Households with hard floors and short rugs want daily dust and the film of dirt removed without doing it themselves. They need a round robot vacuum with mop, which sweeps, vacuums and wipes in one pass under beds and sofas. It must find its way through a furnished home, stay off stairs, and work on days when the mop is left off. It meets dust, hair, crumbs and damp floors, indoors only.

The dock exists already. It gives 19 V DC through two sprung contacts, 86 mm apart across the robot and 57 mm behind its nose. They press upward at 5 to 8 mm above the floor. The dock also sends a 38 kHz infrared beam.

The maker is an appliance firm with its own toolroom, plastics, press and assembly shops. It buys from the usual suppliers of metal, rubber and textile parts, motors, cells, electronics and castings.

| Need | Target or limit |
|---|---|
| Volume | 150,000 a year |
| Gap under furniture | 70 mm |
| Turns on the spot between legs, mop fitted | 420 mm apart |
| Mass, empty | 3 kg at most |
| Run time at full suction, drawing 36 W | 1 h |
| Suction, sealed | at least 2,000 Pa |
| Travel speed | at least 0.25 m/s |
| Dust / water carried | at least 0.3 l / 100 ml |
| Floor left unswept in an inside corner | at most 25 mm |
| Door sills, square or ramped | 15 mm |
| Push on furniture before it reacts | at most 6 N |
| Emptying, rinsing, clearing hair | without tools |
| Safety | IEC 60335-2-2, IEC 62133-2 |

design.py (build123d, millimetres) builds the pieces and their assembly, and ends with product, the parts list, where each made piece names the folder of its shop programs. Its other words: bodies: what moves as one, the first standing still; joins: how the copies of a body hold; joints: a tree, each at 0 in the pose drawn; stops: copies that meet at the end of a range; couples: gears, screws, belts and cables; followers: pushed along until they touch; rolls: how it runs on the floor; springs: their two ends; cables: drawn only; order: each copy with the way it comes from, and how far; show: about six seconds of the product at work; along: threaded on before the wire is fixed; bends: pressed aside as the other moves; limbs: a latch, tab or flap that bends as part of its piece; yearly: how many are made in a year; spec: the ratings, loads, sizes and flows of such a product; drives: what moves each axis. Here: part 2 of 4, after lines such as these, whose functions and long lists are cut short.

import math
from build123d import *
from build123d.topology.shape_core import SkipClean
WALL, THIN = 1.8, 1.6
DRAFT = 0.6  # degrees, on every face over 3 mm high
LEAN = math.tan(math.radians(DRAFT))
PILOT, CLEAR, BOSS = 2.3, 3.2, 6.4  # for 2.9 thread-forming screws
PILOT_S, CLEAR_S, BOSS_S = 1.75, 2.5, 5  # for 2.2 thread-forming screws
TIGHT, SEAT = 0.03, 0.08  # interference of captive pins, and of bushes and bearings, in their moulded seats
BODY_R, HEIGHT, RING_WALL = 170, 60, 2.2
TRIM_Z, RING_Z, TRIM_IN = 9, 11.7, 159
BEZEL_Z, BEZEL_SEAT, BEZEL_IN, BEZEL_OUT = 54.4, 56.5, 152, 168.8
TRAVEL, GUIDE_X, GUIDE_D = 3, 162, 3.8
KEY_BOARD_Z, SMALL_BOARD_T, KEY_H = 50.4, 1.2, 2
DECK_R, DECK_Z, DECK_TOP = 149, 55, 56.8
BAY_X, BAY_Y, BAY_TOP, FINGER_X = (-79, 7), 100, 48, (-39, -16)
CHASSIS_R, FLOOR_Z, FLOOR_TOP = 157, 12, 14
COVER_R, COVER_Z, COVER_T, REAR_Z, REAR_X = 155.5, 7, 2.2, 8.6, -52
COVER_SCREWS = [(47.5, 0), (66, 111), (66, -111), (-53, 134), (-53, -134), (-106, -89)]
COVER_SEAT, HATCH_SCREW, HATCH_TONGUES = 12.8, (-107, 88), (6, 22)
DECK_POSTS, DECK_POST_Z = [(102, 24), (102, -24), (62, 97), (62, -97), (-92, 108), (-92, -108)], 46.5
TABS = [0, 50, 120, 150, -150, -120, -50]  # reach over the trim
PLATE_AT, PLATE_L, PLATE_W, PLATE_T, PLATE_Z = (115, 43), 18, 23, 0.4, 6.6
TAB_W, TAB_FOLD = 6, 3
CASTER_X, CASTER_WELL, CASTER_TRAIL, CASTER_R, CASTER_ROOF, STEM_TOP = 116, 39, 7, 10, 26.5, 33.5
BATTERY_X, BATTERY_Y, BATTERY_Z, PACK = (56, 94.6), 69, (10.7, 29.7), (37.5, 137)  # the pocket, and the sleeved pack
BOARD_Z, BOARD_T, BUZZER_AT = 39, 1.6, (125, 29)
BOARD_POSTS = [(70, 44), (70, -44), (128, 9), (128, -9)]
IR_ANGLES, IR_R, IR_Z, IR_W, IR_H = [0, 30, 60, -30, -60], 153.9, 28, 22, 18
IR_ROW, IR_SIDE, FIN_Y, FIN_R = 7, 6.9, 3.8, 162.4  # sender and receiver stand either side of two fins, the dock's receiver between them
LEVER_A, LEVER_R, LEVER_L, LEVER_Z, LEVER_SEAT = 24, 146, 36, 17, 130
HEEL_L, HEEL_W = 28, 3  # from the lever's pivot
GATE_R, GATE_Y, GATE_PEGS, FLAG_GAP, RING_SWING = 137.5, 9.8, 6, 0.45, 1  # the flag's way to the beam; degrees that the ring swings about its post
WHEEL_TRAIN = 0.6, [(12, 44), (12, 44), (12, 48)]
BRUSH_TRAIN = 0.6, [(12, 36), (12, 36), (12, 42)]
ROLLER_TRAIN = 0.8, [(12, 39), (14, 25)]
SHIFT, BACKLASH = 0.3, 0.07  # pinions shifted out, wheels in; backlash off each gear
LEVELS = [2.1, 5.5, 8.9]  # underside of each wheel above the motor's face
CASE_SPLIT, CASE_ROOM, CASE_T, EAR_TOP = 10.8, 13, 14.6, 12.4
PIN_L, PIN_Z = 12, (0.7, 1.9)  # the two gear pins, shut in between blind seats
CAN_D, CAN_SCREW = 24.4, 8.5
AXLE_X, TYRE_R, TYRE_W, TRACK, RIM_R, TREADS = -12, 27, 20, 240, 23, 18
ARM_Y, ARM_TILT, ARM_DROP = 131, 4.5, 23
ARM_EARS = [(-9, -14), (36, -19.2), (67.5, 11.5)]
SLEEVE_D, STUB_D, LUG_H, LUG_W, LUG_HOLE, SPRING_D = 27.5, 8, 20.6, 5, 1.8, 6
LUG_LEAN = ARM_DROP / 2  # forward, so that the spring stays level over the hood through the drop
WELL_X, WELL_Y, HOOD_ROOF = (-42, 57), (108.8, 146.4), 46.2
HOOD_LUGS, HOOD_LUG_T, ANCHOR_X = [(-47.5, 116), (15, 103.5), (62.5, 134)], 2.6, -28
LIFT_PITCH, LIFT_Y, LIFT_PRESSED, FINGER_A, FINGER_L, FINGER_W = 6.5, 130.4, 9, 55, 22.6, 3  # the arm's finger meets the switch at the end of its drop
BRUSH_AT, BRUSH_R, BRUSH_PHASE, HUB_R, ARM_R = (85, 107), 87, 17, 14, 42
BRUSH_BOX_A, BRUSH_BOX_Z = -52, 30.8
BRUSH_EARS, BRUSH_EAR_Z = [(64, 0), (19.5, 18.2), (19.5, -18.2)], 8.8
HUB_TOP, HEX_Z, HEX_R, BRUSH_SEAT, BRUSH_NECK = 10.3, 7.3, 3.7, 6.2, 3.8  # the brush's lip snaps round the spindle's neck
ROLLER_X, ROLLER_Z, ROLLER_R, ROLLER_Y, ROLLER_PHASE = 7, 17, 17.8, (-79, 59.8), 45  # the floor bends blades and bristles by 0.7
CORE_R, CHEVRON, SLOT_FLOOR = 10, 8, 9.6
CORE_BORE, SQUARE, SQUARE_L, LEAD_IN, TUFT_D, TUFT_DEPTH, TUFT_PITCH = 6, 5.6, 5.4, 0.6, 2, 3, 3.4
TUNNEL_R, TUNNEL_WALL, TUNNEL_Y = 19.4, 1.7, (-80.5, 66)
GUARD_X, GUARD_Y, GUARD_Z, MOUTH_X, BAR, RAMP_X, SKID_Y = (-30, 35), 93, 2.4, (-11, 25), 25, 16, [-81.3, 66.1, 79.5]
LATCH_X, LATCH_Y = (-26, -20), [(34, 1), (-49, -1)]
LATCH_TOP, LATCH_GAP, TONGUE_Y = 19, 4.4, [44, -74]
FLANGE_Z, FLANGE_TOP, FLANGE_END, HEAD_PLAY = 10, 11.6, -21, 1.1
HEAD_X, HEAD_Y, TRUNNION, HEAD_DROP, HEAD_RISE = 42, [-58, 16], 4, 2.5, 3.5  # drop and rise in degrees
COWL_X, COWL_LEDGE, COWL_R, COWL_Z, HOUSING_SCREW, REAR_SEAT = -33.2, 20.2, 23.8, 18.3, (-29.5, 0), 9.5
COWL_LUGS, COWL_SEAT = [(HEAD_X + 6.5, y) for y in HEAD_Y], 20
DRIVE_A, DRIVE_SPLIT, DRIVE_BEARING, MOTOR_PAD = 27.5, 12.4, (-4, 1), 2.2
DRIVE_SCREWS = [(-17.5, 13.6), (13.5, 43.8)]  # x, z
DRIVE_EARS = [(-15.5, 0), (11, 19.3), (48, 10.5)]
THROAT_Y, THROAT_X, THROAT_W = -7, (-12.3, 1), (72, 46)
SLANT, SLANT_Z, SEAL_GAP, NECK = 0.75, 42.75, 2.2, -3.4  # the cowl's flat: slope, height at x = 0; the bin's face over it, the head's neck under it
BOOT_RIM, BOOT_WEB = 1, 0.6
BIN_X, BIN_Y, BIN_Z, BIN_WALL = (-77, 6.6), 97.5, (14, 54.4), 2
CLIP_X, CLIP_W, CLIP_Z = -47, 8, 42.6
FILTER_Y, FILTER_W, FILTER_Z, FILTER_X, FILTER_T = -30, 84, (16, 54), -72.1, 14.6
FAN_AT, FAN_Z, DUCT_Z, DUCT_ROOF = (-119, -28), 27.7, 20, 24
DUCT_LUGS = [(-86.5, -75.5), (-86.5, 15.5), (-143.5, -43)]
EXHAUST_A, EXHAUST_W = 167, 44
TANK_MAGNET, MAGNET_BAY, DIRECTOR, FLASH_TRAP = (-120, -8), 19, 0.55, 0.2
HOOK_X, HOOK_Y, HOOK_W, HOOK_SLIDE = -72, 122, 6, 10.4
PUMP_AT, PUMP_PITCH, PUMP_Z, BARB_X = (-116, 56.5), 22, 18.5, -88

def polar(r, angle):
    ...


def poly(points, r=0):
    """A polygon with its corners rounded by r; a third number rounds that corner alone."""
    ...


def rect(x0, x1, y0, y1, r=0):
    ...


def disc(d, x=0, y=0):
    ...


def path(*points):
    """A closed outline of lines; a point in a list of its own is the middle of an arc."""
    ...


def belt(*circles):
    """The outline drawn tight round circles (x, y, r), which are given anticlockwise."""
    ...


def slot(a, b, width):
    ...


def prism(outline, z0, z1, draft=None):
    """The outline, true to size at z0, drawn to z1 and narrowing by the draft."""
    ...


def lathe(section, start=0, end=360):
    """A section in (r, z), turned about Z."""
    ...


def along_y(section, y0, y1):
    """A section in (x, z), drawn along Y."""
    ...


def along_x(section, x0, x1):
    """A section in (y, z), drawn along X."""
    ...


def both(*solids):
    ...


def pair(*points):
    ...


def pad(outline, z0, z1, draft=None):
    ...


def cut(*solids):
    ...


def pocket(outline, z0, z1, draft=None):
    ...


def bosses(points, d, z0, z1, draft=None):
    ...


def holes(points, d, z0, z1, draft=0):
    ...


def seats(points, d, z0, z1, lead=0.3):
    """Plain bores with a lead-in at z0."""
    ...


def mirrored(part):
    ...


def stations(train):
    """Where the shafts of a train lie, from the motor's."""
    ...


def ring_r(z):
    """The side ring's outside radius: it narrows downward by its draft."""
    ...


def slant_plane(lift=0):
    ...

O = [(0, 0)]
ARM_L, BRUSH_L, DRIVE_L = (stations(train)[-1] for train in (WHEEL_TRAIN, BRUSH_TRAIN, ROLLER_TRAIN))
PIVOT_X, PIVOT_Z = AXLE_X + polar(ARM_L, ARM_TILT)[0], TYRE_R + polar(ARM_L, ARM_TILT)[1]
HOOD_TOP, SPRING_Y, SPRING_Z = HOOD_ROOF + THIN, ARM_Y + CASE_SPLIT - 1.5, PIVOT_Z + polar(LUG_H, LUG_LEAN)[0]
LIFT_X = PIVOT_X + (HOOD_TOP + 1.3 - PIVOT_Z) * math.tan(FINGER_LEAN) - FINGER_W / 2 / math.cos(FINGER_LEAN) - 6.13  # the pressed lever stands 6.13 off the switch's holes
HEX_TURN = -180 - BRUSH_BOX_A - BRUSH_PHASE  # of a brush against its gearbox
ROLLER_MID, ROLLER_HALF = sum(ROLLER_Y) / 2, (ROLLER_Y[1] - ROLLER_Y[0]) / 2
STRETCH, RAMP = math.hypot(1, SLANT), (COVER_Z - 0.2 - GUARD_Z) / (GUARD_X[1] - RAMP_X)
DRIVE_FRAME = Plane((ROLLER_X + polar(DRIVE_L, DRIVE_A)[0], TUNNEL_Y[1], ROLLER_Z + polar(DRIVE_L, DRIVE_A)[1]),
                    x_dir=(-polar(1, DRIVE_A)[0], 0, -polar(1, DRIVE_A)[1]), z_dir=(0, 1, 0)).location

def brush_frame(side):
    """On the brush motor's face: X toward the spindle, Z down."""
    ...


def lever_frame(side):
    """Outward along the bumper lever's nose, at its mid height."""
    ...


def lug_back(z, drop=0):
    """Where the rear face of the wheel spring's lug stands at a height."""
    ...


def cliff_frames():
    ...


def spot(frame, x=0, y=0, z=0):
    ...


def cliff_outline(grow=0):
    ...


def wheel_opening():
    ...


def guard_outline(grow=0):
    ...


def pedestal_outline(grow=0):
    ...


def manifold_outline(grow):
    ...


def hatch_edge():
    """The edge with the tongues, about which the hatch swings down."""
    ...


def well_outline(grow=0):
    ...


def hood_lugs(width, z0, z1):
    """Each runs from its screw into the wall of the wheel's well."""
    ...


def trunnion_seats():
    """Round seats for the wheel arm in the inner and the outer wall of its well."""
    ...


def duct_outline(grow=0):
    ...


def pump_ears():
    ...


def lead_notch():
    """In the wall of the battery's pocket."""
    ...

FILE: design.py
def make_chassis():
    x0, x1 = BATTERY_X
    pack = lambda grow: rect(x0 - grow, x1 + grow, -BATTERY_Y - grow, BATTERY_Y + grow, 2 + grow)
    wells = COVER_SCREWS + [HATCH_SCREW]
    ears = [spot(brush_frame(side), *ear)[:2] for side in (1, -1) for ear in BRUSH_EARS]
    pivots = [spot(lever_frame(side), LEVER_R, -LEVER_L)[:2] for side in (1, -1)]
    caster, pack_top = [(CASTER_X, 0)], BATTERY_Z[1] + WALL
    wall_top, turned = BEZEL_Z - 0.2, Rot(Z=LEVER_A)
    lean = (wall_top - FLOOR_TOP) * LEAN
    wall = poly([(CHASSIS_R - 2.2, FLOOR_TOP), (CHASSIS_R, FLOOR_TOP), (CHASSIS_R - lean, wall_top), (CHASSIS_R - 2.2 + lean, wall_top)])
    over_cover = prism(pedestal_outline(-0.5), COVER_Z, FLOOR_Z, 0).fuse(prism(disc(2 * CHASSIS_R), FLOOR_Z, HEIGHT, 0))
    with BuildPart() as chassis:
        # floor and outer wall
        pad(disc(2 * CHASSIS_R), FLOOR_Z, FLOOR_TOP)
        add([Rot(Z=angle) * prism(rect(150, ring_r(FLOOR_Z) - RING_WALL - TRAVEL - 0.15, -5, 5, 1.5), FLOOR_Z, FLOOR_TOP) for angle in TABS])  # the nose's takes the knocks
        bosses([(GUIDE_X, 0)], GUIDE_D, FLOOR_Z, TRIM_Z + 0.3)
        bosses([HOUSING_SCREW], BOSS, FLOOR_Z, REAR_SEAT)
        add(both(prism(pedestal_outline(), FLOOR_Z, COVER_Z)))
        add([frame * prism(cliff_outline(1.3), FLOOR_Z, FLOOR_TOP + 3, DRAFT) for frame in cliff_frames()])
        add(both(prism(well_outline(WALL), FLOOR_Z, FLOOR_TOP)))
        for arc in ((-66, 66), (111, 249)):
            add([lathe(wall, *arc)])
        cut(*both(*[Rot(Z=end) * prism(rect(150, 160, -0.8, 0.8), wall_top, FLOOR_TOP) for end in (66, 111)]))
        cut(*both(turned * prism(rect(150, 160, -5, 5), wall_top, FLOOR_TOP + 1)))
        cut(Rot(Z=EXHAUST_A) * prism(rect(150, 160, 4 - EXHAUST_W / 2, EXHAUST_W / 2 - 4), wall_top, 20))
        # posts that hold the infrared boards behind windows in the wall, and the fins before them
        add([Rot(Z=angle) * prism(rect(IR_R - 1.8, CHASSIS_R - 0.8, y - 1.7, y + 1.7), FLOOR_TOP, IR_Z + IR_H) for angle in IR_ANGLES for y in (-IR_W / 2, IR_W / 2)])
        cut(*[Rot(Z=angle) * prism(rect(150, 160, 1 - IR_W / 2, IR_W / 2 - 1), wall_top, IR_Z) for angle in IR_ANGLES])
        cut(*[Rot(Z=angle) * prism(rect(IR_R - 0.8, IR_R + 0.8, -IR_W / 2 - 0.25, IR_W / 2 + 0.25), IR_Z + IR_H, IR_Z) for angle in IR_ANGLES])
        add([Rot(Z=angle) * prism(rect(IR_R + 1.2, FIN_R, y - 0.8, y + 0.8), FLOOR_Z, IR_Z + IR_ROW + 4.5) for angle in IR_ANGLES for y in (-FIN_Y, FIN_Y)])
        # wheel wells, bin bay, duct, exhaust chamber
        add(both(prism(well_outline(WALL), FLOOR_TOP, PIVOT_Z)))
        add(both(*hood_lugs(BOSS, FLOOR_TOP, PIVOT_Z)))
        cut(*both(prism(well_outline(0.15), PIVOT_Z, FLOOR_TOP)))
        cut(*both(prism(wheel_opening(), FLOOR_Z, FLOOR_TOP), *trunnion_seats()))
        pad(duct_outline(THIN), FLOOR_TOP, DUCT_Z)
        pocket(duct_outline(), DUCT_Z, FLOOR_TOP)
        bx, by = BAY_X[0], BAY_Y
        pad(poly([(9, by), (9, by + 2.4), (bx - 2.4, by + 2.4), (bx - 2.4, -by - 2.4), (9, -by - 2.4), (9, -by), (bx, -by), (bx, by)]), FLOOR_TOP, BAY_TOP)
        add(both(*[prism(rect(x - 0.8, x + 0.8, BIN_Y - 0.15, by + 1), FLOOR_TOP, BAY_TOP - 2) for x in (-64, -37.5)]))  # ribs that guide the bin
        add([prism(rect(bx - 1, BIN_X[0] + 0.15, y - 0.8, y + 0.8), FLOOR_TOP, BAY_TOP - 2) for y in (-84, 30, 84)])
        cut(*[prism(rect(bx - 4, bx + 1, FILTER_Y + 10 * k - 4, FILTER_Y + 10 * k + 4), BAY_TOP, DUCT_Z + 0.5) for k in range(-3, 4)])
        pad(poly([(-128, 6), (-126, 6), (-126, 40.3), (-138.4, 70.5), (-140.2, 69), (-128, 39.9)]), FLOOR_TOP, wall_top - 3)
        add([Rot(Z=EXHAUST_A) * prism(rect(147, 154, y - 1, y + 1), FLOOR_TOP, 50) for y in (-EXHAUST_W / 2 - 1, EXHAUST_W / 2 + 1)])
        # what rises from below: battery pocket, caster dome, screw wells
        pad(pack(WALL), FLOOR_TOP, pack_top)
        bosses(caster, CASTER_WELL + 2 * WALL, FLOOR_TOP, CASTER_ROOF + WALL)
        pad(rect(x1 + 1, x1 + 5, -7.5, 7.5), FLOOR_TOP, CASTER_ROOF + 1)
        bosses(caster, 8.4, CASTER_ROOF + WALL, STEM_TOP)
        bosses(DECK_POSTS, 11.4, FLOOR_TOP, DECK_POST_Z)
        (px, py), dome_top = DECK_POSTS[0], CASTER_ROOF + WALL
        add(both(prism(rect(x1 + 1, px, py - 4.4, py + 4.4), FLOOR_TOP, pack_top), prism(slot((px, py), caster[0], 8.4), FLOOR_TOP, dome_top)))  # webs from the front posts to pocket and dome
        bosses(wells, 14, FLOOR_TOP, COVER_SEAT + 3.2)
        bosses(wells, BOSS, COVER_SEAT + 3.2, COVER_SEAT + 10.5)
        bosses(BOARD_POSTS, BOSS, CASTER_ROOF + 1, BOARD_Z)
        pocket(pack(0), FLOOR_Z, BATTERY_Z[1])
        holes(caster, CASTER_WELL, FLOOR_Z, CASTER_ROOF, DRAFT)
        holes(caster, 4.36, STEM_TOP, CASTER_ROOF, 1)
        holes(DECK_POSTS, 7.8, FLOOR_Z, DECK_POST_Z - WALL, DRAFT)
        holes(DECK_POSTS, CLEAR, DECK_POST_Z - WALL, DECK_POST_Z)
        holes(wells, 10.7, FLOOR_Z, COVER_SEAT + 1.5)
        holes(wells, PILOT + 0.1, COVER_SEAT, COVER_SEAT + 10.5, DRAFT)
        holes(BOARD_POSTS, PILOT + 0.1, BOARD_Z, BOARD_Z - 8.5, DRAFT)
        # seats of the units
        bosses(ears, BOSS, FLOOR_TOP, BRUSH_BOX_Z - EAR_TOP)
        bosses(COWL_LUGS, BOSS, FLOOR_TOP, COWL_SEAT)
        add([prism(rect(HEAD_X - 4, HEAD_X + 5, y + way * 3 - 1.25, y + way * 3 + 1.25), FLOOR_TOP, COWL_SEAT) for y in HEAD_Y for way in (1, -1)])
        cut(*[along_y(slot((HEAD_X, ROLLER_Z), (HEAD_X, COWL_SEAT + 5), TRUNNION + 0.25), y - 5, y + 5) for y in HEAD_Y])  # saddles of the head
        bosses(DUCT_LUGS, BOSS, FLOOR_TOP, DUCT_Z)
        bosses(pump_ears(), BOSS_S, FLOOR_TOP, PUMP_Z)
        holes(pump_ears(), PILOT_S + 0.05, PUMP_Z, FLOOR_Z, DRAFT)
        bosses(pivots, 8, FLOOR_TOP, LEVER_Z - 1.7)
        bosses(pivots, 4.8, LEVER_Z - 1.7, LEVER_Z + 1.7, 0)
        cut(*both(prism(pedestal_outline(-THIN), FLOOR_TOP, COVER_Z + COVER_T)))
        add(both(turned * prism(rect(LEVER_SEAT - 2, LEVER_SEAT, -4.5, 4.5), COVER_Z + COVER_T, LEVER_Z + 4) & over_cover))
        add(both(*[turned * prism(rect(LEVER_SEAT - 1, LEVER_SEAT + 4, y - 0.7, y + 0.7), COVER_Z + COVER_T, LEVER_Z + 2) & over_cover for y in (-3.7, 3.7)]))
        holes(ears + COWL_LUGS + DUCT_LUGS, PILOT + 0.1, DUCT_Z, FLOOR_Z, DRAFT)
        holes(pivots, PILOT_S + 0.05, LEVER_Z + 1.7, FLOOR_Z, DRAFT)
        holes(pair(*HOOD_LUGS), PILOT + 0.1, PIVOT_Z, PIVOT_Z - 9, DRAFT)
        holes(pair(*HOOD_LUGS), 3.6, FLOOR_Z, PIVOT_Z - 10.5, DRAFT)
        holes([spot(lever_frame(side), GATE_R, way * GATE_PEGS / 2 - GATE_Y)[:2] for side in (1, -1) for way in (1, -1)], 2.1, FLOOR_Z, FLOOR_TOP)
        cut(*[frame * prism(cliff_outline(0.1), FLOOR_Z, FLOOR_TOP + 3, 0) for frame in cliff_frames()])
        # openings in the floor
        hooks = [rect(0, GUARD_X[1] + 4.5, y - 8.3, y + 8.3) for y in TONGUE_Y]
        pocket(guard_outline(HEAD_PLAY) - disc(8, *HOUSING_SCREW) + rect(0, 40, TUNNEL_Y[1] - 0.5, TUNNEL_Y[1] + 14.5) + hooks, FLOOR_Z, FLOOR_TOP)
        holes([HOUSING_SCREW], CLEAR, REAR_SEAT, FLOOR_TOP)
        holes(pair(BRUSH_AT), 13, FLOOR_Z, FLOOR_TOP)
        holes([TANK_MAGNET], 11, FLOOR_Z, FLOOR_Z + 0.6)
        pocket(rect(47, 82, -89.5, -BATTERY_Y - WALL - 0.1, 2), FLOOR_Z, FLOOR_TOP)  # two fingers reach the battery's plug through this, with the pack in place
        cut(lead_notch())
        cut(hatch_edge() * prism(rect(HATCH_TONGUES[0] - 1, HATCH_TONGUES[1] + 9, -4, 4, 1), FLOOR_Z, FLOOR_TOP))
        pocket(manifold_outline(3.8), FLOOR_Z, FLOOR_TOP + 0.5)
        pocket(rect(-124.5, BARB_X - 3, 11, PUMP_AT[1] - 9, 3), FLOOR_Z, FLOOR_TOP)  # over the hatch: both hoses rise through it, and the pump's ports lie in it
        cut(*both(*[prism(Pos(*PLATE_AT) * rect(x - 0.6, x + 0.6, -TAB_W / 2 - 0.15, TAB_W / 2 + 0.15), COVER_Z, COVER_Z + COVER_T) for x in (PLATE_L / 2, -PLATE_L / 2)]))
        cut(*both(prism(rect(HOOK_X - HOOK_SLIDE - 1, HOOK_X + 14, HOOK_Y - 4, HOOK_Y + 4, 1), FLOOR_Z, FLOOR_TOP)))
    return chassis.part


# ---- Gears and their cases

def teeth(module, count, shift, first=0):
    """Involute outline, 20 degrees; a tooth points along the angle first."""
    pitch = module * count / 2
    base, tip, root = pitch * math.cos(math.radians(20)), pitch + module * (1 + shift), pitch - module * (1.25 - shift)
    involute = lambda r: math.tan(a := math.acos(min(base / r, 1))) - a
    thick = module * (math.pi / 2 + 2 * shift * math.tan(math.radians(20))) - BACKLASH
    half = lambda r: math.degrees(thick / (2 * pitch) + involute(pitch) - involute(r))
    low = max(root, base)
    flank = lambda a, way: [polar(root, a + way * half(low))] * (root < base) + [polar(low, a + way * half(low)), [polar((low + tip) / 2, a + way * half((low + tip) / 2))], polar(tip, a + way * half(tip))]
    return path(*[point for k in range(count) for point in flank(first + 360 * k / count, -1) + flank(first + 360 * k / count, 1)[::-1]])


def wheel_teeth(module, count):
    return teeth(module, count, -SHIFT, 180 + 180 / count)


def cluster(train, wheel_z, pinion_z, pin):
    module, stages = train
    with BuildPart() as gear:
        pad(wheel_teeth(module, stages[0][1]), *wheel_z, 0)
        pad(teeth(module, stages[1][0], SHIFT), *pinion_z, 0)
        holes(O, pin + 0.15, -10, 10)
    return gear.part


def make_wheel_cluster():
    return cluster(WHEEL_TRAIN, (0, 3), (3, 7), 2)


def make_brush_cluster():
    return cluster(BRUSH_TRAIN, (0, 3), (3, 7), 2)


def make_roller_cluster():
    return cluster(ROLLER_TRAIN, (0, 3.4), (0, -4.6), 3)


def pinion(train, width, shaft):
    with BuildPart() as gear:  # pressed on the motor's shaft, whose tail stands on the anvil
        pad(teeth(train[0], train[1][0][0], SHIFT), 0, width, 0)
        holes(O, shaft, 0, width)
    return gear.part


PINION, ROLLER_PINION = (WHEEL_TRAIN, 3.5, 2), (ROLLER_TRAIN, 4.5, 2.28)  # train, width, bore: 0.02 under the knurl, and under the plain 2.3 shaft


def make_motor_pinion():
    return pinion(*PINION)


def make_roller_pinion():
    return pinion(*ROLLER_PINION)


def make_wheel_gear():
    with BuildPart() as gear:
        pad(wheel_teeth(WHEEL_TRAIN[0], WHEEL_TRAIN[1][-1][1]), LEVELS[2], CASE_ROOM - 0.5, 0)
        bosses(O, 7.4, LEVELS[2], 5.2, 0)
        seats(O, 3.9, 5.2, CASE_T)  # the axle's knurl bites here
    return gear.part


def make_brush_spindle():
    top, tip = BRUSH_BOX_Z - HUB_TOP, BRUSH_BOX_Z - HEX_Z
    seat, neck = BRUSH_BOX_Z - BRUSH_SEAT, BRUSH_NECK / 2
    with BuildPart() as spindle:
        pad(wheel_teeth(BRUSH_TRAIN[0], BRUSH_TRAIN[1][-1][1]), LEVELS[2], CASE_ROOM - 0.3, 0)
        bosses(O, 6, LEVELS[2], LEVELS[2] - 3, 1)
        bosses(O, 8, CASE_ROOM - 0.3, top, 1)
        pad(poly([polar(HEX_R, HEX_TURN + 60 * k) for k in range(6)]), top, tip, 0)
        add(lathe(poly([(0, tip), (neck, tip), (neck, seat), (neck + 0.4, seat + 0.4), (neck + 0.4, seat + 0.8), (neck - 0.4, seat + 2), (0, seat + 2)])))  # both ramps of the head let the brush pass
        holes(O, 3.4, LEVELS[2] - 3, tip - 2, 1)
    return spindle.part


def case_outline(train, inset=0):
    module, stages = train
    xs = stations(train)
    motor, first, last = (0, 0, 14.4 - inset), module * (stages[0][1] / 2 + 1) + 2.1 - inset, module * (stages[-1][1] / 2 + 1) + 2.1 - inset
    if first < motor[2]:
        return belt(motor, (xs[-1], 0, last))
    return belt(motor, (xs[1], 0, first), (xs[-1], 0, last), (xs[1], 0, first))


def ear_outline(train, x, y, d):
    return slot((x, y), (x + (min(max(x, 0), stations(train)[-1]) - x) * 0.3, y * 0.7), d)


def gear_case(train, ears, ear_d, ear_z, hole):
    """The half that carries the motor, and the pins' seats."""
    first, second = [(x, 0) for x in stations(train)[1:3]]
    with BuildPart() as case:
        pad(case_outline(train), CASE_SPLIT, 0, 1)
        add([prism(ear_outline(train, *ear, ear_d), CASE_SPLIT, ear_z) for ear in ears])
        pocket(case_outline(train, THIN), CASE_SPLIT, THIN, 1)
        bosses([first], 5, THIN, LEVELS[0] - 0.1)
        bosses([second], 4.8, THIN, LEVELS[1] - 0.1)
        seats([first], 2 - TIGHT, LEVELS[0] - 0.1, PIN_Z[0], 0.15)
        seats([second], 2 - TIGHT, LEVELS[1] - 0.1, PIN_Z[1] - 0.2)
        holes(O, 6.1, 0, THIN)
        holes([(0, CAN_SCREW), (0, -CAN_SCREW)], 2.2, 0, THIN)
        holes(ears, hole + 0.1, CASE_SPLIT, ear_z, 1)
    return case.part


def gear_cover(train, ears, ear_d, hole):
    first, second = [(x, 0) for x in stations(train)[1:3]]
    with BuildPart() as cover:
        pad(case_outline(train), CASE_SPLIT, CASE_T)
        add([prism(ear_outline(train, *ear, ear_d), CASE_SPLIT, EAR_TOP) for ear in ears])
        pocket(case_outline(train, THIN), CASE_SPLIT, CASE_ROOM)
        bosses([first], 4.8, CASE_ROOM, LEVELS[0] + 7.1)
        bosses([second], 5, CASE_ROOM, LEVELS[1] + 7.1)
        seats([first], 2 - TIGHT, LEVELS[0] + 7.1, PIN_Z[0] + PIN_L + 0.2)
        seats([second], 2 - TIGHT, LEVELS[1] + 7.1, PIN_Z[1] + PIN_L, 0.15)
        holes(ears, hole, 0, CASE_T)
    return cover.part


def make_left_gear_case():
    upright, leaning = Rot(Z=ARM_TILT), Rot(Z=ARM_TILT + LUG_LEAN)
    with BuildPart() as case:
        add(gear_case(WHEEL_TRAIN, ARM_EARS, 5.4, 4.5, PILOT_S))
        end = WELL_Y[0] - 2.6 - ARM_Y
        bosses(O, SLEEVE_D + 0.6, 0, end, 0.7)  # sleeve round the motor; its end is the inner trunnion
        holes(O, CAN_D + 0.8, end, 0, 0.7)
        add(leaning * prism(rect(-LUG_W / 2, LUG_W / 2, 13.3, LUG_H + 2.6, 1), CASE_SPLIT, CASE_SPLIT - 3))
        cut(leaning * prism(disc(LUG_HOLE, 0, LUG_H), CASE_SPLIT, CASE_SPLIT - 3))  # the spring's hook
        add(upright * Rot(Z=90 - FINGER_A) * prism(rect(-FINGER_W / 2, FINGER_W / 2, 13.3, FINGER_L, 0.6), CASE_SPLIT, 2.5))  # presses the lift switch
        bosses([(ARM_L, 0)], 11.4, 0, -7)
        bosses([(ARM_L, 0)], 11.4, THIN, 5)
        holes([(ARM_L, 0)], 7, 2, -4, 1)
        seats([(ARM_L, 0)], 8 - SEAT, -7, -4)  # seats of the bushes, which hub and gear shut in
        seats([(ARM_L, 0)], 8 - SEAT, 5, 2)
    return case.part


def make_left_gear_cover():
    with BuildPart() as cover:
        add(gear_cover(WHEEL_TRAIN, ARM_EARS, 5.4, CLEAR_S))
        shoulder = WELL_Y[1] - 0.2 - ARM_Y
        bosses(O, 12, CASE_T, shoulder)
        bosses(O, STUB_D, shoulder, shoulder + 2.4)  # the outer trunnion
        holes(O, 4.8, CASE_ROOM, shoulder + 0.8)
    return cover.part


def make_brush_gear_case():
    with BuildPart() as case:
        add(gear_case(BRUSH_TRAIN, BRUSH_EARS, 6.8, BRUSH_EAR_Z, CLEAR))
        bosses([(BRUSH_L, 0)], 9, THIN, LEVELS[2] - 0.2)
        holes([(BRUSH_L, 0)], 6.25, LEVELS[2], THIN, DRAFT)
    return case.part


def make_brush_gear_cover():
    with BuildPart() as cover:
        add(gear_cover(BRUSH_TRAIN, BRUSH_EARS, 6.8, CLEAR))
        bosses([(BRUSH_L, 0)], 12, CASE_T, BRUSH_BOX_Z - HUB_TOP - 1)
        holes([(BRUSH_L, 0)], 8.25, CASE_ROOM, BRUSH_BOX_Z - HUB_TOP - 1, 1)
    return cover.part


def make_felt_washer():
    with BuildPart() as felt:
        pad(disc(14.4) - disc(8), 0, 1)
    return felt.part


# ---- Wheel

AXLE = [(3.5, -15, -7.4), (3.96, -7.4, 12.5)]  # diameter, from, to; both ends are knurled


def axle_profile():
    (thin, z0, z1), (thick, _, z2) = AXLE
    return [(0, z0), (thin / 2 - 0.3, z0), (thin / 2, z0 + 0.3), (thin / 2, z1), (thick / 2, z1 + 0.5), (thick / 2, z2 - 0.3), (thick / 2 - 0.3, z2), (0, z2)]


def make_wheel_axle():
    with BuildPart() as axle:
        add(lathe(poly(axle_profile())))
    return axle.part


def hub_outline(under=0):
    """The rim, with six ribs that key the tyre."""
    return disc(2 * (RIM_R - under)) + [Rot(Z=60 * k) * rect(RIM_R - 1, RIM_R + 0.8 - under, -1, 1) for k in range(6)]


def make_wheel_hub():
    half = TYRE_W / 2
    with BuildPart() as hub:  # Z = 0 is the middle of the tyre
        pad(hub_outline(), half, -half)
        pocket(disc(2 * (RIM_R - WALL)), half, 2 - half)
        bosses(O, 7.6, 2 - half, 3.6)
        add([Rot(Z=60 * k) * prism(rect(3, RIM_R - 1, -0.65, 0.65), 2 - half, 2) for k in range(6)])
        seats(O, AXLE[0][0] - 0.05, 3.6, -4.2)
        holes(O, 2.8, -4.2, 1.5 - half, 1)
    return hub.part


def make_tyre():
    half, step, r = TYRE_W / 2, 360 / TREADS, TYRE_R
    groove = along_x(poly([(-0.9, 0), (0.9, 0), (4, 4.5), (4.3, half), (-1.2, half)]), r - 1.5, r + 1)
    with BuildPart() as tyre:  # stretched over the hub; two staggered rows of blocks
        add(lathe(poly([(0, -half), (r - 1.1, -half), (r - 0.15, 1.5 - half), (r, 0), (r - 0.15, half - 1.5), (r - 1.1, half), (0, half)])))
        pocket(hub_outline(0.022 * RIM_R), half, -half)
        cut(*[Rot(Z=step * k) * groove for k in range(TREADS)], *[Rot(Z=step * (k + 0.5)) * groove.mirror(Plane.XY) for k in range(TREADS)])
    return tyre.part


def lift_pegs():
    return [(LIFT_X, LIFT_Y + way * LIFT_PITCH / 2) for way in (1, -1)]

def make_left_wheel_hood():
    tyre = lambda grow: rect(AXLE_X - 20.5 - grow, AXLE_X + 20.5 + grow, WELL_Y[0] + 0.3 - grow, ARM_Y + grow, 1 + grow)
    stop = lug_back(HOOD_TOP, ARM_DROP)
    with BuildPart() as hood:
        pad(well_outline(WALL), PIVOT_Z, HOOD_TOP)
        add(hood_lugs(7.6, PIVOT_Z, PIVOT_Z + HOOD_LUG_T))
        pad(tyre(1.4), HOOD_TOP, DECK_Z - 0.3)
        pad(rect(PIVOT_X - 17, WELL_X[1] - 2, WELL_Y[0] - 0.9, WELL_Y[0] + 0.9), HOOD_TOP, KEY_BOARD_Z - 0.5)  # bridges the inner trunnion's seat
        pocket(well_outline(), PIVOT_Z, HOOD_ROOF)
        pocket(tyre(0), DECK_Z, HOOD_ROOF - 0.1, 0.55)
        cut(*trunnion_seats())
        pocket(rect(stop - 0.03, PIVOT_X + LUG_W / 2 + 0.6, SPRING_Y - 2, SPRING_Y + 2), HOOD_ROOF, HOOD_TOP)  # the lug's slot ends the drop
        pocket(rect(PIVOT_X + 1.3, PIVOT_X + 15.3, ARM_Y + 2, SPRING_Y + 2), HOOD_ROOF, HOOD_TOP)  # for the finger
        pad(rect(AXLE_X - 0.8, AXLE_X + 0.8, SPRING_Y - 2, SPRING_Y + 4), HOOD_ROOF, TYRE_R + 17.13)  # the robot's weight rests here
        pad(rect(ANCHOR_X - 3, ANCHOR_X, SPRING_Y - 2.5, SPRING_Y + 2.5, 0.8), HOOD_TOP, SPRING_Z + 3.3)
        pocket(rect(ANCHOR_X - 4, ANCHOR_X + 1, SPRING_Y - 0.6, SPRING_Y + 0.6), SPRING_Z + 3.3, SPRING_Z + 0.3)  # takes the spring's hook
        add([along_y(poly([(WELL_X[0] - 1, HOOD_TOP), (ANCHOR_X - 2, HOOD_TOP), (ANCHOR_X - 2, SPRING_Z + 1)]), SPRING_Y + way * 1.3, SPRING_Y + way * 2.4) for way in (1, -1)])  # brace it
        bosses(lift_pegs(), 2 + TIGHT, HOOD_TOP, HOOD_TOP + 5, 0)
        holes(HOOD_LUGS, CLEAR, PIVOT_Z, PIVOT_Z + HOOD_LUG_T)
    return hood.part


def make_right_gear_case():
    return mirrored(make_left_gear_case())


def make_right_gear_cover():
    return mirrored(make_left_gear_cover())


def make_right_wheel_hood():
    return mirrored(make_left_wheel_hood())


WHEEL_SPRING = dict(wire=0.8, outer=SPRING_D, active_coils=44, free_length=48, fitted_length=round(lug_back(SPRING_Z - SPRING_D / 2) - ANCHOR_X, 2), ends="hooks")
LEVER_SPRING = dict(wire=0.4, outer=5.5, active_coils=8, free_length=24, fitted_length=LEVER_R - 1.5 - LEVER_SEAT, ends="closed")


def coil(spring):
    with BuildPart() as tube:
        pad(disc(spring["outer"]) - disc(spring["outer"] - 2 * spring["wire"]), 0, spring["fitted_length"], 0)
    return tube.part


def make_wheel_spring():
    return coil(WHEEL_SPRING)


def make_lever_spring():
    return coil(LEVER_SPRING)


def make_bumper_lever():
    reach = ring_r(LEVER_Z - 1.5) - RING_WALL - LEVER_R - 0.02
    wall = CHASSIS_R - 2.2 + (LEVER_Z - 1.5 - FLOOR_TOP) * LEAN - 0.02
    heel = math.sqrt((wall - HEEL_W / 2) ** 2 - (LEVER_L - HEEL_L) ** 2) - LEVER_R
    with BuildPart() as lever:
        pad(disc(8.4) + rect(-1.5, 2.5, 0, LEVER_L + 3) + slot((3.5, LEVER_L), (reach - 2, LEVER_L), 4) + rect(-1.5, 2.5, LEVER_L - 4, LEVER_L + 3.2), -1.5, 1.5)
        pad(rect(-5, 0, LEVER_L - 1.4, LEVER_L + 1.4, 0.6), -1.5, 1.5)  # guides the spring
        pad(slot((1, HEEL_L), (heel, HEEL_L), HEEL_W), -1.5, 1.5)  # rests on the chassis wall, so that the other lever alone swings the ring back
        pad(rect(GATE_R + FLAG_GAP - LEVER_R, 0, LEVER_L - GATE_Y - 0.7, LEVER_L - GATE_Y + 0.7), -1.5, 1.5)  # breaks the light gate when the nose has moved 0.62; a blow on the flank moves it 1.15
        holes(O, 5, -1.5, 1.5)
    return lever.part


# ---- Caster

KNURLED_D, KNURL_SEAT, CASTER_AXLE_L = 3.005, 2.95, 28  # the axle is knurled where the fork grips it
ROLLER_PIN_D, ROLLER_PIN_L, JOURNAL_D, JOURNAL_L = 3.2, 14, 3.002, 4.2  # knurled in the roller; its end is ground to k5 for the 683 bearing


def pin_profile(d, length):
    return [(0, 0), (d / 2 - 0.3, 0), (d / 2, 0.3), (d / 2, length - 0.3), (d / 2 - 0.3, length), (0, length)]


def make_caster_axle():
    with BuildPart() as axle:
        add(lathe(poly(pin_profile(KNURLED_D, CASTER_AXLE_L))))
    return axle.part


def make_roller_pin():
    with BuildPart() as pin:
        add(lathe(poly(pin_profile(ROLLER_PIN_D, ROLLER_PIN_L))))
        cut(lathe(rect(JOURNAL_D / 2, ROLLER_PIN_D, ROLLER_PIN_L - JOURNAL_L, ROLLER_PIN_L)))
    return pin.part


def make_caster_fork():
    r, low, roof = CASTER_WELL / 2 - 1.5, 5.5, 2 * CASTER_R + 0.6
    with BuildPart() as fork:
        add(lathe(path((0, low), (r - 4.5, low), [(r - 1.5, low + 1.3)], (r - 0.2, low + 4.5), (r, roof + WALL), (0, roof + WALL))))
        hollow = disc(2 * (r - WALL)) - rect(-30, 6, -11.2, 11.2)
        pocket(hollow, roof + WALL, CASTER_R + 3.3, 1)
        pocket((disc(2 * (r - WALL - 0.4)) - rect(-30, 6.4, -11.6, 11.6)) & rect(-3.5, 30, -30, 30), CASTER_R + 3.3, low + 3, 1)
        pocket(rect(-30, CASTER_R + 1.2 - CASTER_TRAIL, -9.2, 9.2, 2), low, roof)
        cut(*[prism(rect(6, r, y - 0.4, y + 0.4), low, low + 0.4) for y in (-7.5, -2.5, 2.5, 7.5)])  # leave ribs under its nose
        bosses(O, 8, roof + WALL, CASTER_ROOF - 0.05, 1)
        seats(O, 3.9, CASTER_ROOF - 0.05, roof)
        cut(along_y(disc(KNURL_SEAT, -CASTER_TRAIL, CASTER_R), -r, r))
    return fork.part


def make_caster_roller():
    half = 8.8
    with BuildPart() as roller:
        add(lathe(path((1.77, -half), (CASTER_R - 2.3, -half), [(CASTER_R, 0)], (CASTER_R - 2.3, half), (1.77, half), (1.62, 0))))
        for way in (1, -1):
            pocket(disc(13) - disc(6.4), way * half, way)
    return roller.part


STEM = 3.96, STEM_TOP + 0.2 - 2 * CASTER_R - 0.9, 7, 1.4  # shank, its length, head, its height


def stem_profile():
    d, length, head, high = STEM
    return [(0, -length), (d / 2 - 0.3, -length), (d / 2, 0.3 - length), (d / 2, 0), (head / 2, 0), (head / 2, high - 0.3), (head / 2 - 0.3, high), (0, high)]


def make_caster_stem():
    with BuildPart() as stem:
        add(lathe(poly(stem_profile())))
    return stem.part


# ---- Roller unit

def throat_outline(grow=0, stretch=1):
    """Seen from above, or stretched to its true shape on the slope, along which it grows."""
    (x0, x1), (wide, narrow) = THROAT_X, THROAT_W
    x0, x1 = (x0 - grow / STRETCH) * stretch, (x1 + grow / STRETCH) * stretch
    return poly([(x0, -wide / 2 - 2 * grow), (x1, -narrow / 2 - grow / 2), (x1, narrow / 2 + grow / 2), (x0, wide / 2 + 2 * grow)], 1.5 + grow * stretch / STRETCH)


def tunnel(r, y0, y1):
    side = lambda way: [(ROLLER_X + way * (r + 0.15), FLANGE_Z), (ROLLER_X + way * polar(r, 2)[0], ROLLER_Z + polar(r, 2)[1])]
    section = path(*side(1), [(ROLLER_X, ROLLER_Z + r)], *side(-1)[::-1])
    return along_y(section, y0, y1) & prism(rect(-60, 60, y0, y1 + 5), FLANGE_Z, HEIGHT)


def cap_seat(grow=0):
    return prism(rect(ROLLER_X - 7.25 - grow, ROLLER_X + 7.25 + grow, TUNNEL_Y[0] - 6.1 - grow, TUNNEL_Y[0] + 1), FLANGE_Z, ROLLER_Z + 7 + grow)


def throat(grow=0):
    return Pos(-NECK * SLANT / STRETCH, THROAT_Y) * prism(throat_outline(grow + 0.3), FLANGE_Z, 50)


def swing(x, angle):
    """How far a point of the head rises or falls."""
    return (HEAD_X - x) * math.tan(math.radians(angle))


def latch_window(y, way):
    return rect(LATCH_X[0] - 0.4, LATCH_X[1] + 0.4, *sorted((y + way * 1.6, y - way * (LATCH_GAP + 1.7))))


def make_roller_housing():
    (x0, x1), (y0, y1), outer = GUARD_X, TUNNEL_Y, TUNNEL_R + TUNNEL_WALL
    toe, r = FLOOR_TOP + swing(ROLLER_X - 1, HEAD_DROP), TRUNNION / 2
    rib = poly([(ROLLER_X, FLANGE_TOP), (x1, FLANGE_TOP), (x1 + 0.1, ROLLER_Z + r - 0.5), (ROLLER_X, ROLLER_Z + r - 0.5)])
    with BuildPart() as housing:  # the gear case closes its left end
        add(throat(2.1))
        split(bisect_by=slant_plane(NECK), keep=Keep.BOTTOM)
        add(tunnel(outer, y0 - TUNNEL_WALL, y1))
        add(cap_seat(TUNNEL_WALL))
        pad(poly([(x0, -GUARD_Y), (x1, -GUARD_Y), (x1, y1), (FLANGE_END, y1), (FLANGE_END, GUARD_Y), (x0, GUARD_Y)]), FLANGE_Z, FLANGE_TOP)
        pad(rect(ROLLER_X - 1.1, ROLLER_X + 1.1, -GUARD_Y, y0 - 7), FLANGE_TOP, toe + 2.5)
        pad(rect(ROLLER_X - 1, ROLLER_X + 1, -GUARD_Y - 4, 1 - GUARD_Y), toe, toe + 2.5)  # lands on the chassis when the robot is lifted
        for y in HEAD_Y:
            add(along_y(rib, y - 2, y + 2) & prism(rect(0, HEAD_X, y - 1.6, y + 1.6), FLANGE_TOP, HEIGHT))
            pad(rect(x1 - 1, HEAD_X, y - 1.5, y + 1.5), ROLLER_Z - r + 0.5, ROLLER_Z + r - 0.5)
            add(along_y(disc(TRUNNION, HEAD_X, ROLLER_Z), y - 4.4, y + 4.4))
        for y in TONGUE_Y:  # bars for the guard's hooks
            pad(rect(x1 - 1, x1 + 3.5, y - 7.5, y + 7.5), FLANGE_Z, FLANGE_TOP)
            pocket(rect(x1 - 5.5, x1 + 0.5, y - 5.3, y + 5.3), FLANGE_Z, FLANGE_TOP)
        for (x, z), foot in zip(DRIVE_SCREWS, (FLANGE_TOP, ROLLER_Z + TUNNEL_R - 2)):
            add(prism(rect(x - 2.4, x + 2.4, y1 - 6.5, y1 + 1), foot, z + 2.4) & along_y(rect(-50, 50, 0, 50), 0, y1))
            cut(along_y(disc(PILOT_S, x, z), y1 - 5.5, y1))
        cut(tunnel(TUNNEL_R, y0, y1 + 1), cap_seat(), throat())
        holes([HOUSING_SCREW], 10, FLANGE_Z, FLANGE_TOP)
        cut(*[prism(latch_window(*latch), FLANGE_Z, FLANGE_TOP) for latch in LATCH_Y])
    return housing.part


def cowl_body(inset):
    """Ledge and barrel, the flat round the throat, and a hump over each latch; inset by a wall, its hollow."""
    rear, front, end, r = COWL_X + inset, BAY_X[1] + 1.9, BAY_Y - 0.2 - inset, COWL_R - inset
    ledge = poly([(COWL_X, FLOOR_TOP), (ROLLER_X + 5, FLOOR_TOP), (ROLLER_X + 5, COWL_LEDGE - inset + 8), (COWL_X, COWL_LEDGE - inset)])
    barrel = disc(2 * r, ROLLER_X, COWL_Z) & rect(-50, 50, COWL_SEAT, 50)
    body = along_y(ledge + barrel, -BAY_Y, BAY_Y) & prism(rect(rear, 50 if inset else front, -end, end), FLOOR_TOP, BAY_TOP)
    sides = [(-19 + inset, 73 - 3 * inset), (BAY_X[1] + 0.1 if inset else front - 1, 43 - inset / 2)]
    flat = prism(Pos(Y=THROAT_Y) * poly([(x, -y) for x, y in sides] + sides[::-1]), FLOOR_TOP, BAY_TOP - 0.3).split(slant_plane(-inset), Keep.BOTTOM)
    humps = [prism(rect(LATCH_X[0] - 2.4 + inset, -10, y - way * 2 - 7 + inset, y - way * 2 + 7 - inset), FLOOR_TOP, LATCH_TOP + swing(LATCH_X[0], HEAD_RISE) + 2.1 - inset) for y, way in LATCH_Y]
    return body.fuse(flat, *[hump if inset else hump.split(slant_plane(SEAL_GAP - 0.4), Keep.BOTTOM) for hump in humps])


def cowl_window():
    return Pos(Y=THROAT_Y) * prism(throat_outline(4.2), COWL_SEAT + 5, BAY_TOP)


def make_roller_cowl():
    y0, y1 = HEAD_Y[0] - 8, HEAD_Y[1] + 8
    with BuildPart() as cowl:  # the front of the bin bay; ahead of it, a hood that shuts the head's trunnions in
        add(cowl_body(0))
        pad(rect(BAY_X[1], BAY_X[1] + THIN, 0.6 - BAY_Y, BAY_Y - 0.6), COWL_Z + COWL_R - 1, BAY_TOP - 0.3)
        add(along_y(disc(2 * COWL_R, ROLLER_X, COWL_Z), y0, y1) & prism(rect(ROLLER_X, 50, y0, y1), COWL_SEAT, BAY_TOP))
        for x, y in COWL_LUGS:
            pad(rect(ROLLER_X + COWL_R - 2, x, y - 4.2, y + 4.2) + disc(8.4, x, y), COWL_SEAT, COWL_SEAT + 2)
            add([prism(rect(HEAD_X - 1.9, HEAD_X + 1.9, y + way * 3 - 1.1, y + way * 3 + 1.1), COWL_SEAT, ROLLER_Z + TRUNNION / 2 + 0.15) for way in (1, -1)])
        cut(cowl_body(THIN), cowl_window())
        add(both(prism(rect(COWL_X + 1, GUARD_X[0] + 4, 74, 75.4), COWL_LEDGE, FLANGE_TOP + swing(GUARD_X[0], HEAD_RISE))))  # the head rises to these
        bosses([HOUSING_SCREW], BOSS, COWL_LEDGE, FLOOR_TOP)
        holes([HOUSING_SCREW], PILOT, FLOOR_TOP, COWL_LEDGE - 0.6)
        holes(COWL_LUGS, CLEAR, COWL_SEAT, COWL_SEAT + 2)
    return cowl.part


def drive_outline(inset=0):
    xs = stations(ROLLER_TRAIN)
    return belt((0, 0, 12.8 - inset), (xs[1], 0, 18.3 - inset), (xs[2], 0, 12.7 - inset), (xs[1], 0, 18.3 - inset))


def drive_screws():
    return [spot(DRIVE_FRAME.inverse(), x, TUNNEL_Y[1], z)[:2] for x, z in DRIVE_SCREWS]


def drive_ears():
    return [slot(ear, (ear[0] + (20 - ear[0]) * 0.15, ear[1] * 0.8), 5.2) for ear in DRIVE_EARS]


def make_roller_gear_case():
    xs, r, low = stations(ROLLER_TRAIN), TUNNEL_R + TUNNEL_WALL, GUARD_Z + THIN + 0.15
    end_wall = path((ROLLER_X - r, low), (RAMP_X, low), (ROLLER_X + r, low + RAMP * (ROLLER_X + r - RAMP_X)), (ROLLER_X + r, ROLLER_Z), [(ROLLER_X, ROLLER_Z + r)], (ROLLER_X - r, ROLLER_Z))
    with BuildPart() as case:
        add(DRIVE_FRAME.inverse() * along_y(end_wall, TUNNEL_Y[1], TUNNEL_Y[1] + WALL))  # shuts the tunnel and the guard's trough
        pad(drive_outline(-0.15), 0, DRIVE_SPLIT, 1)
        add([prism(ear, 0, DRIVE_SPLIT, 1) for ear in drive_ears()])
        add([prism(slot(screw, ((screw[0] + xs[2]) / 2, screw[1] / 2), 5.8), 0, WALL) for screw in drive_screws()])
        pocket(drive_outline(THIN), DRIVE_SPLIT, WALL)
        bosses([(xs[1], 0)], 6, WALL, 2.1)
        bosses([(xs[1], 0)], 6.4, 0, -2)
        bosses([(xs[2], 0)], 19.2, 0, DRIVE_BEARING[0], 1)  # seat of the 688 bearing
        bosses([(0, 8), (0, -8)], 5.4, WALL, MOTOR_PAD)
        seats([(xs[1], 0)], 3 - TIGHT, 2.1, -1.1)
        holes([(xs[2], 0)], 16.2, DRIVE_BEARING[0], DRIVE_BEARING[1] - 3, 4)  # lead-in
        holes([(xs[2], 0)], 16 - SEAT, *DRIVE_BEARING)
        holes([(xs[2], 0)], 14, DRIVE_BEARING[1], WALL)  # its shoulder takes the push of the roller
        holes(O, 10.1, 0, MOTOR_PAD)
        holes([(0, 8), (0, -8)], 2.8, 0, MOTOR_PAD)
        holes(DRIVE_EARS, PILOT_S + 0.05, DRIVE_SPLIT, 0, DRAFT)
        holes(drive_screws(), CLEAR_S, 0, WALL)
    return case.part


def make_roller_gear_cover():
    pin = [(stations(ROLLER_TRAIN)[1], 0)]
    with BuildPart() as cover:
        pad(drive_outline() + drive_ears(), DRIVE_SPLIT, DRIVE_SPLIT + THIN)
        bosses(pin, 6, DRIVE_SPLIT, 10.3)
        seats(pin, 3 - TIGHT, 10.3, 13.1)
        holes(DRIVE_EARS, CLEAR_S, DRIVE_SPLIT, DRIVE_SPLIT + THIN)
    return cover.part


def make_roller_gear():
    shoulder = ROLLER_Y[1] + 0.8 - TUNNEL_Y[1]
    square = Rot(Z=DRIVE_A - ROLLER_PHASE) * rect(-SQUARE / 2, SQUARE / 2, -SQUARE / 2, SQUARE / 2, 0.5)
    with BuildPart() as gear:
        pad(wheel_teeth(ROLLER_TRAIN[0], ROLLER_TRAIN[1][-1][1]), 2.3, 6.3, 0)
        bosses(O, 10, 2.3, DRIVE_BEARING[1])
        bosses(O, 8 + SEAT, DRIVE_BEARING[1], DRIVE_BEARING[0] - 0.2, 0)
        bosses(O, 7.8, DRIVE_BEARING[0] - 0.2, shoulder)
        pad(square, shoulder, shoulder - SQUARE_L)  # drives the roller, which can tilt 11 degrees on it
        chamfer(gear.edges().group_by(Axis.Z)[0], 0.4)
        holes(O, 4.4, 6.3, DRIVE_BEARING[0], 1)
        holes(O, 2.2, DRIVE_BEARING[0], shoulder - SQUARE_L + 2, 1)
    return gear.part


def chevron(way):
    """Places a blade on a roller half: Y is the roller's axis, Z its crown."""
    return Pos(Y=way * ROLLER_HALF / 2) * Rot(Z=way * CHEVRON + 90 - 90 * way)


def bristle_offset(y):
    return (ROLLER_HALF / 2 - abs(y)) * math.tan(math.radians(CHEVRON))


def tufts():
    """Where each tuft of a row enters the core: its offset from the weld seam, its place along the roller, and its height."""
    count = int((ROLLER_HALF - 2.5) / TUFT_PITCH)
    ys = [(k + 0.5) * TUFT_PITCH for k in range(-count, count)]
    return [(bristle_offset(y), y, math.sqrt(CORE_R ** 2 - bristle_offset(y) ** 2)) for y in ys]


def tuft_root(x, y, z, d=TUFT_D):
    return prism(disc(d, x, y), z - TUFT_DEPTH, CORE_R + 1, 0)


def tuft_hole(x, y, z):
    """One that would leave no wall to the seam is open to it, and the other half shuts it."""
    if abs(x) > TUFT_D:
        return tuft_root(x, y, z)
    return prism(disc(TUFT_D, x, y) + rect(*sorted((0, x)), y - TUFT_D / 2, y + TUFT_D / 2), z - TUFT_DEPTH, CORE_R + 1, 0)


def make_roller_half():
    """Two alike are welded to the roller's core; each holds a pair of blades in a chevron. Then the core is tufted along both seams."""
    tube = lambda r, y0, y1: along_y(path((r, 0), [(0, r)], (-r, 0)), y0, y1) & prism(rect(-20, 20, y0, y1), 0, 20)
    half, run, socket = ROLLER_HALF, ROLLER_HALF / 2 - 0.3, SQUARE / 2 + 0.15
    with BuildPart() as core:
        add([chevron(way) * prism(rect(x - 0.6, x + 0.6, 0.8 - run, run - 0.8), 3, 12) for way in (1, -1) for x in (-4, 4)])  # ribs beside the blade
        add(tube(CORE_R + 0.9, -half, half), mode=Mode.INTERSECT)
        add(tube(CORE_R, -half, half))
        add([chevron(way) * prism(rect(-1.7, 1.7, -run, run), 5, 12) for way in (1, -1)])
        cut(tube(CORE_BORE, 9 - half, -1), tube(CORE_BORE, 1, half - THIN), tube(CORE_BORE, 2 - half, 7.4 - half))
        pad(rect(-2.4, 2.4, 1 - half, 10 - half), CORE_BORE + 1, 0)
        pocket(rect(-socket, socket, half - 3, half + 1), 0, socket)  # the thin end wall takes the gear's square
        cut(Rot(X=-90) * prism(rect(-socket, socket, -socket, socket), half - LEAD_IN, half, -45))
        for y0, y1 in ((1.1, 9), (-58, -50)):  # lips that locate the other half for welding
            lip = prism(rect(CORE_BORE - 1.4, CORE_BORE + 0.1, y0, y1), 4.2, 0).fuse(prism(rect(CORE_BORE - 1.3, CORE_BORE - 0.15, y0, y1), 0, -1))
            add([lip, Rot(Z=180) * lip])
        cut(along_y(disc(ROLLER_PIN_D - 0.06), -half, 8.5 - half))
        cut(*[chevron(way) * prism(rect(-0.48, 0.48, 1 - run, run - 1), 12, SLOT_FLOOR) for way in (1, -1)])
        cut(*[Rot(Y=turn) * tuft_hole(*tuft) for turn in (90, 270) for tuft in tufts()])
    return core.part


def make_roller_blade():
    run, notch = ROLLER_HALF / 2 - 1.5, BAR - ROLLER_HALF / 2
    tip = lambda y: (y, math.sqrt((ROLLER_R - 0.1) ** 2 - (abs(y) * math.sin(math.radians(CHEVRON)) + 0.6) ** 2))
    with BuildPart() as blade:  # flat, a quarter thicker than its slot; it is notched for the guard's bar
        pad(path((-run, SLOT_FLOOR), (run, SLOT_FLOOR), tip(run), [tip(10)], tip(-run)), -0.6, 0.6)
        pocket(rect(notch - 2.3, notch + 2.3, 12.7, 20), -0.6, 0.6)
    return blade.part


def make_bristle_row():
    run = tufts()[-1][1] + TUFT_PITCH / 2
    ys = [-run, 0, run]
    with BuildPart() as row:  # Y is the roller's axis
        pad(poly([(bristle_offset(y) + 1.5, y) for y in ys] + [(bristle_offset(y) - 1.5, y) for y in ys[::-1]]), 0, ROLLER_R, 0)
        add(along_y(disc(2 * ROLLER_R - 0.2) - disc(2 * CORE_R + 0.2), -run, run), mode=Mode.INTERSECT)
        cut(*[along_y(rect(-20, 20, 11.5, 20), y + TUFT_PITCH / 2 - 0.3, y + TUFT_PITCH / 2 + 0.3) for _, y, _ in tufts()[:-1]])
        cut(*both(along_y(disc(60) - disc(25.2), BAR - 2.3, BAR + 2.3)))
        add([tuft_root(*tuft, TUFT_D + 0.04) for tuft in tufts()])  # each tuft is folded round a wire staple and driven into its hole
    return row.part


def make_roller_cap():
    with BuildPart() as cap:  # holds the 683 bearing
        pad(rect(-7, 7, -7, 7, 1.5), 0, 5.4, 1)
        seats(O, 7 - SEAT, 0, 3)
        holes(O, 5.4, 3, 5.4)
        holes([(x, y) for x in (-4.3, 4.3) for y in (-4.3, 4.3)], 2.4, 5.4, 1.5, 1)
    return cap.part


def latch(y, way):
    """A U-spring: the finger pushes its free leg toward the middle, and the barb leaves the housing's flange (1.9 N, 3.5 of travel)."""
    catch, top, fixed = FLANGE_TOP + 0.1, LATCH_TOP, -LATCH_GAP
    section = poly([(fixed - 1.2, GUARD_Z + 1), (fixed, GUARD_Z + 1), (fixed + 0.15, top - 1.2), (0.05, top - 1.2), (0.2, GUARD_Z + 0.4), (1.3, GUARD_Z + 0.4), (1.4, catch), (2.25, catch),
                    (2.25, catch + 0.5), (1.3, catch + 3), (1.2, top), (fixed - 1.05, top)])
    leg = along_x(section, *LATCH_X) & prism(rect(*LATCH_X, -9, 9), GUARD_Z, top)
    return Pos(Y=y) * (leg if way > 0 else leg.mirror(Plane.XZ))


def under_ramp(lift):
    """What lies under the guard's skin, which rises toward the front over its whole width."""
    return along_y(poly([(-50, -5), (50, -5), (50, GUARD_Z + lift + RAMP * (50 - RAMP_X)), (RAMP_X, GUARD_Z + lift), (-50, GUARD_Z + lift)]), -100, 100)


def make_roller_guard():
    plate, top = GUARD_Z + THIN, FLANGE_Z - 0.1
    y0, y1 = TUNNEL_Y
    x0, x1 = GUARD_X
    skid = poly([(x0 + 1.5, GUARD_Z + 0.5), (x0 + 7, 0), (-6, 0), (4, GUARD_Z - 0.4), (RAMP_X + 5, GUARD_Z - 0.4), (x1 - 1.5, COVER_Z - 0.3), (RAMP_X, GUARD_Z + 0.5)])
    with BuildPart() as guard:
        pad(guard_outline(), top, GUARD_Z)
        chamfer(guard.edges().group_by(Axis.Z)[0], 0.7)
        cut(prism(guard_outline(-THIN), top, plate).cut(under_ramp(THIN)))
        add([prism(rect(ROLLER_X + way * (TUNNEL_R + 1) - 0.7, ROLLER_X + way * (TUNNEL_R + 1) + 0.7, 1 - GUARD_Y, y1 - 0.15), plate - 0.3, top) for way in (1, -1)])
        pad(rect(ROLLER_X - TUNNEL_R - 1, ROLLER_X + TUNNEL_R + 1, y0 - THIN, y0), plate - 0.3, top)  # the trough's right end
        pad(rect(ROLLER_X - 5, ROLLER_X + 5, y0 - 5.4, y0 - 3.8), plate, ROLLER_Z - 7.05)  # holds the roller's cap in its seat
        cut(under_ramp(0))
        add([along_y(skid, y - 0.9, y + 0.9) for y in SKID_Y])  # the head rides on these
        add(prism(disc(13.2, *HOUSING_SCREW) & rect(x0 + 0.3, 0, -9, 9), plate - 0.3, top))
        holes([HOUSING_SCREW], 10, top, GUARD_Z, -DRAFT)
        bars = [ROLLER_MID + way * BAR + edge for way in (-1, 1) for edge in (-1.5, 1.5)]
        cut(*[prism(rect(*MOUTH_X, a, b, 1), GUARD_Z, COVER_Z, 2) for a, b in zip([y0 + 0.2, *bars[1::2]], [*bars[::2], y1 - 1])])  # the mouth, crossed by two bars
        cut(*[prism(rect(LATCH_X[0] - 0.5, LATCH_X[1] + 0.5, *sorted((y - way * LATCH_GAP, y + way * 13))), GUARD_Z, plate) for y, way in LATCH_Y])
        add([latch(*place) for place in LATCH_Y])  # in one with the guard
        cut(*[prism(poly([(-24.5, y + way * 19), (-26.5, y + way * 25), (-22.5, y + way * 25)]), GUARD_Z, GUARD_Z + 0.3) for y, way in LATCH_Y])  # arrows
        cut(*[prism(rect(-23, -5, y, y + 4.5), GUARD_Z, plate) for y in (y0 - 7.5, y1 + 2.5)])
        cut(*[prism(rect(x0 + 1, x1 - 1, y, y + 1.2), GUARD_Z, GUARD_Z + 0.5) for y in (y1 + 9, y1 + 21)])
        for y in TONGUE_Y:  # hooks over the housing's bars
            pad(rect(x1 - THIN, x1, y - 5, y + 5), top, FLANGE_TOP + 0.1)
            pad(rect(x1 - THIN, x1 + 2.5, y - 5, y + 5), FLANGE_TOP + 0.1, FLANGE_TOP + THIN)
    return guard.part


LIP = [(-18, 0), (-12, 0), (-8, 0.7 - GUARD_Z), (-8.4, -GUARD_Z), (-12.3, -1), (-18, -1)]  # x, z under the guard; it trails on the floor
LIP_L = TUNNEL_Y[1] - TUNNEL_Y[0] - 2


def make_guard_lip():
    with BuildPart() as lip:
        pad(poly(LIP), 0, LIP_L, 0)
    return lip.part


def make_throat_seal():
    outline = lambda grow: throat_outline(grow, STRETCH)
    with BuildPart() as boot:  # 20 Shore A; primed, and bonded with cyanoacrylate to the cowl by its flange's rim, and to the head's neck by its cuff; the web between lets the head float
        pad(outline(6), 0, BOOT_RIM)
        pad(Pos(THROAT_X[0] * STRETCH, 0) * rect(-7.5, -5.5, -3, 3), 0, BOOT_RIM)  # a tab keeps the gate off the lip
        pad(outline(6), BOOT_RIM, SEAL_GAP + 0.25, -35)  # the bin bends this lip
        pocket(outline(4.9), BOOT_RIM, SEAL_GAP + 0.25, -35)
        pocket(outline(4.9), 0, BOOT_RIM - BOOT_WEB)
        pad(outline(BOOT_WEB), BOOT_RIM - BOOT_WEB, NECK, 0)
        pad(outline(1.8), NECK, NECK + BOOT_WEB)
        pocket(outline(0), BOOT_RIM, NECK, 0)
    return boot.part


# ---- Bin, filters and duct

def bin_body(inset):
    (x0, x1), (z0, z1) = BIN_X, BIN_Z
    box = prism(rect(x0 + inset, x1 - inset, inset - BIN_Y, BIN_Y - inset, 4 - inset), z1, z0 + inset)
    return box.split(slant_plane(SEAL_GAP + inset))


def filter_window(grow=0):
    return rect(FILTER_Y - 36 - grow, FILTER_Y + 36 + grow, 21.5 - grow, 46 + grow, 2 + grow)


def bin_inlet():
    return Pos(-1.5, THROAT_Y) * prism(throat_outline(), 30, 53)


def make_bin():
    with BuildPart() as box:
        add(bin_body(0))
        add(both(prism(rect(FINGER_X[0] + 3, FINGER_X[1] - 3, BIN_Y - 1, BIN_Y + 1.8), BIN_Z[1], BIN_Z[1] - THIN)))  # finger grips
        add(both(prism(rect(CLIP_X - 5, CLIP_X + 5, BIN_Y - 1, BIN_Y + 0.8), BIN_Z[1], CLIP_Z)))  # the lid's clips catch under these
        cut(bin_body(BIN_WALL))
        for way in (1, -1):  # guides of the filters
            x, y = FILTER_X + FILTER_T, FILTER_Y + way * (FILTER_W / 2 + 0.5)
            pad(poly([(BIN_X[0] + 1, y), (x, y), (x, y - way * 3), (x + WALL, y - way * 3), (x + WALL, y + way * WALL), (BIN_X[0] + 1, y + way * WALL)]),
                FILTER_Z[0] - 0.5, BIN_Z[1] - 3.5, 0.55)
        cut(bin_inlet(), along_x(filter_window(), BIN_X[0] - 1, BIN_X[0] + BIN_WALL + 0.6))
    return box.part


def clip_window():
    """The steel that forms a clip's barb comes through here."""
    return prism(rect(CLIP_X - CLIP_W / 2 - 0.2, CLIP_X + CLIP_W / 2 + 0.2, BIN_Y - 0.7, BIN_Y + 1.1), BIN_Z[1] + THIN, CLIP_Z - 0.15)
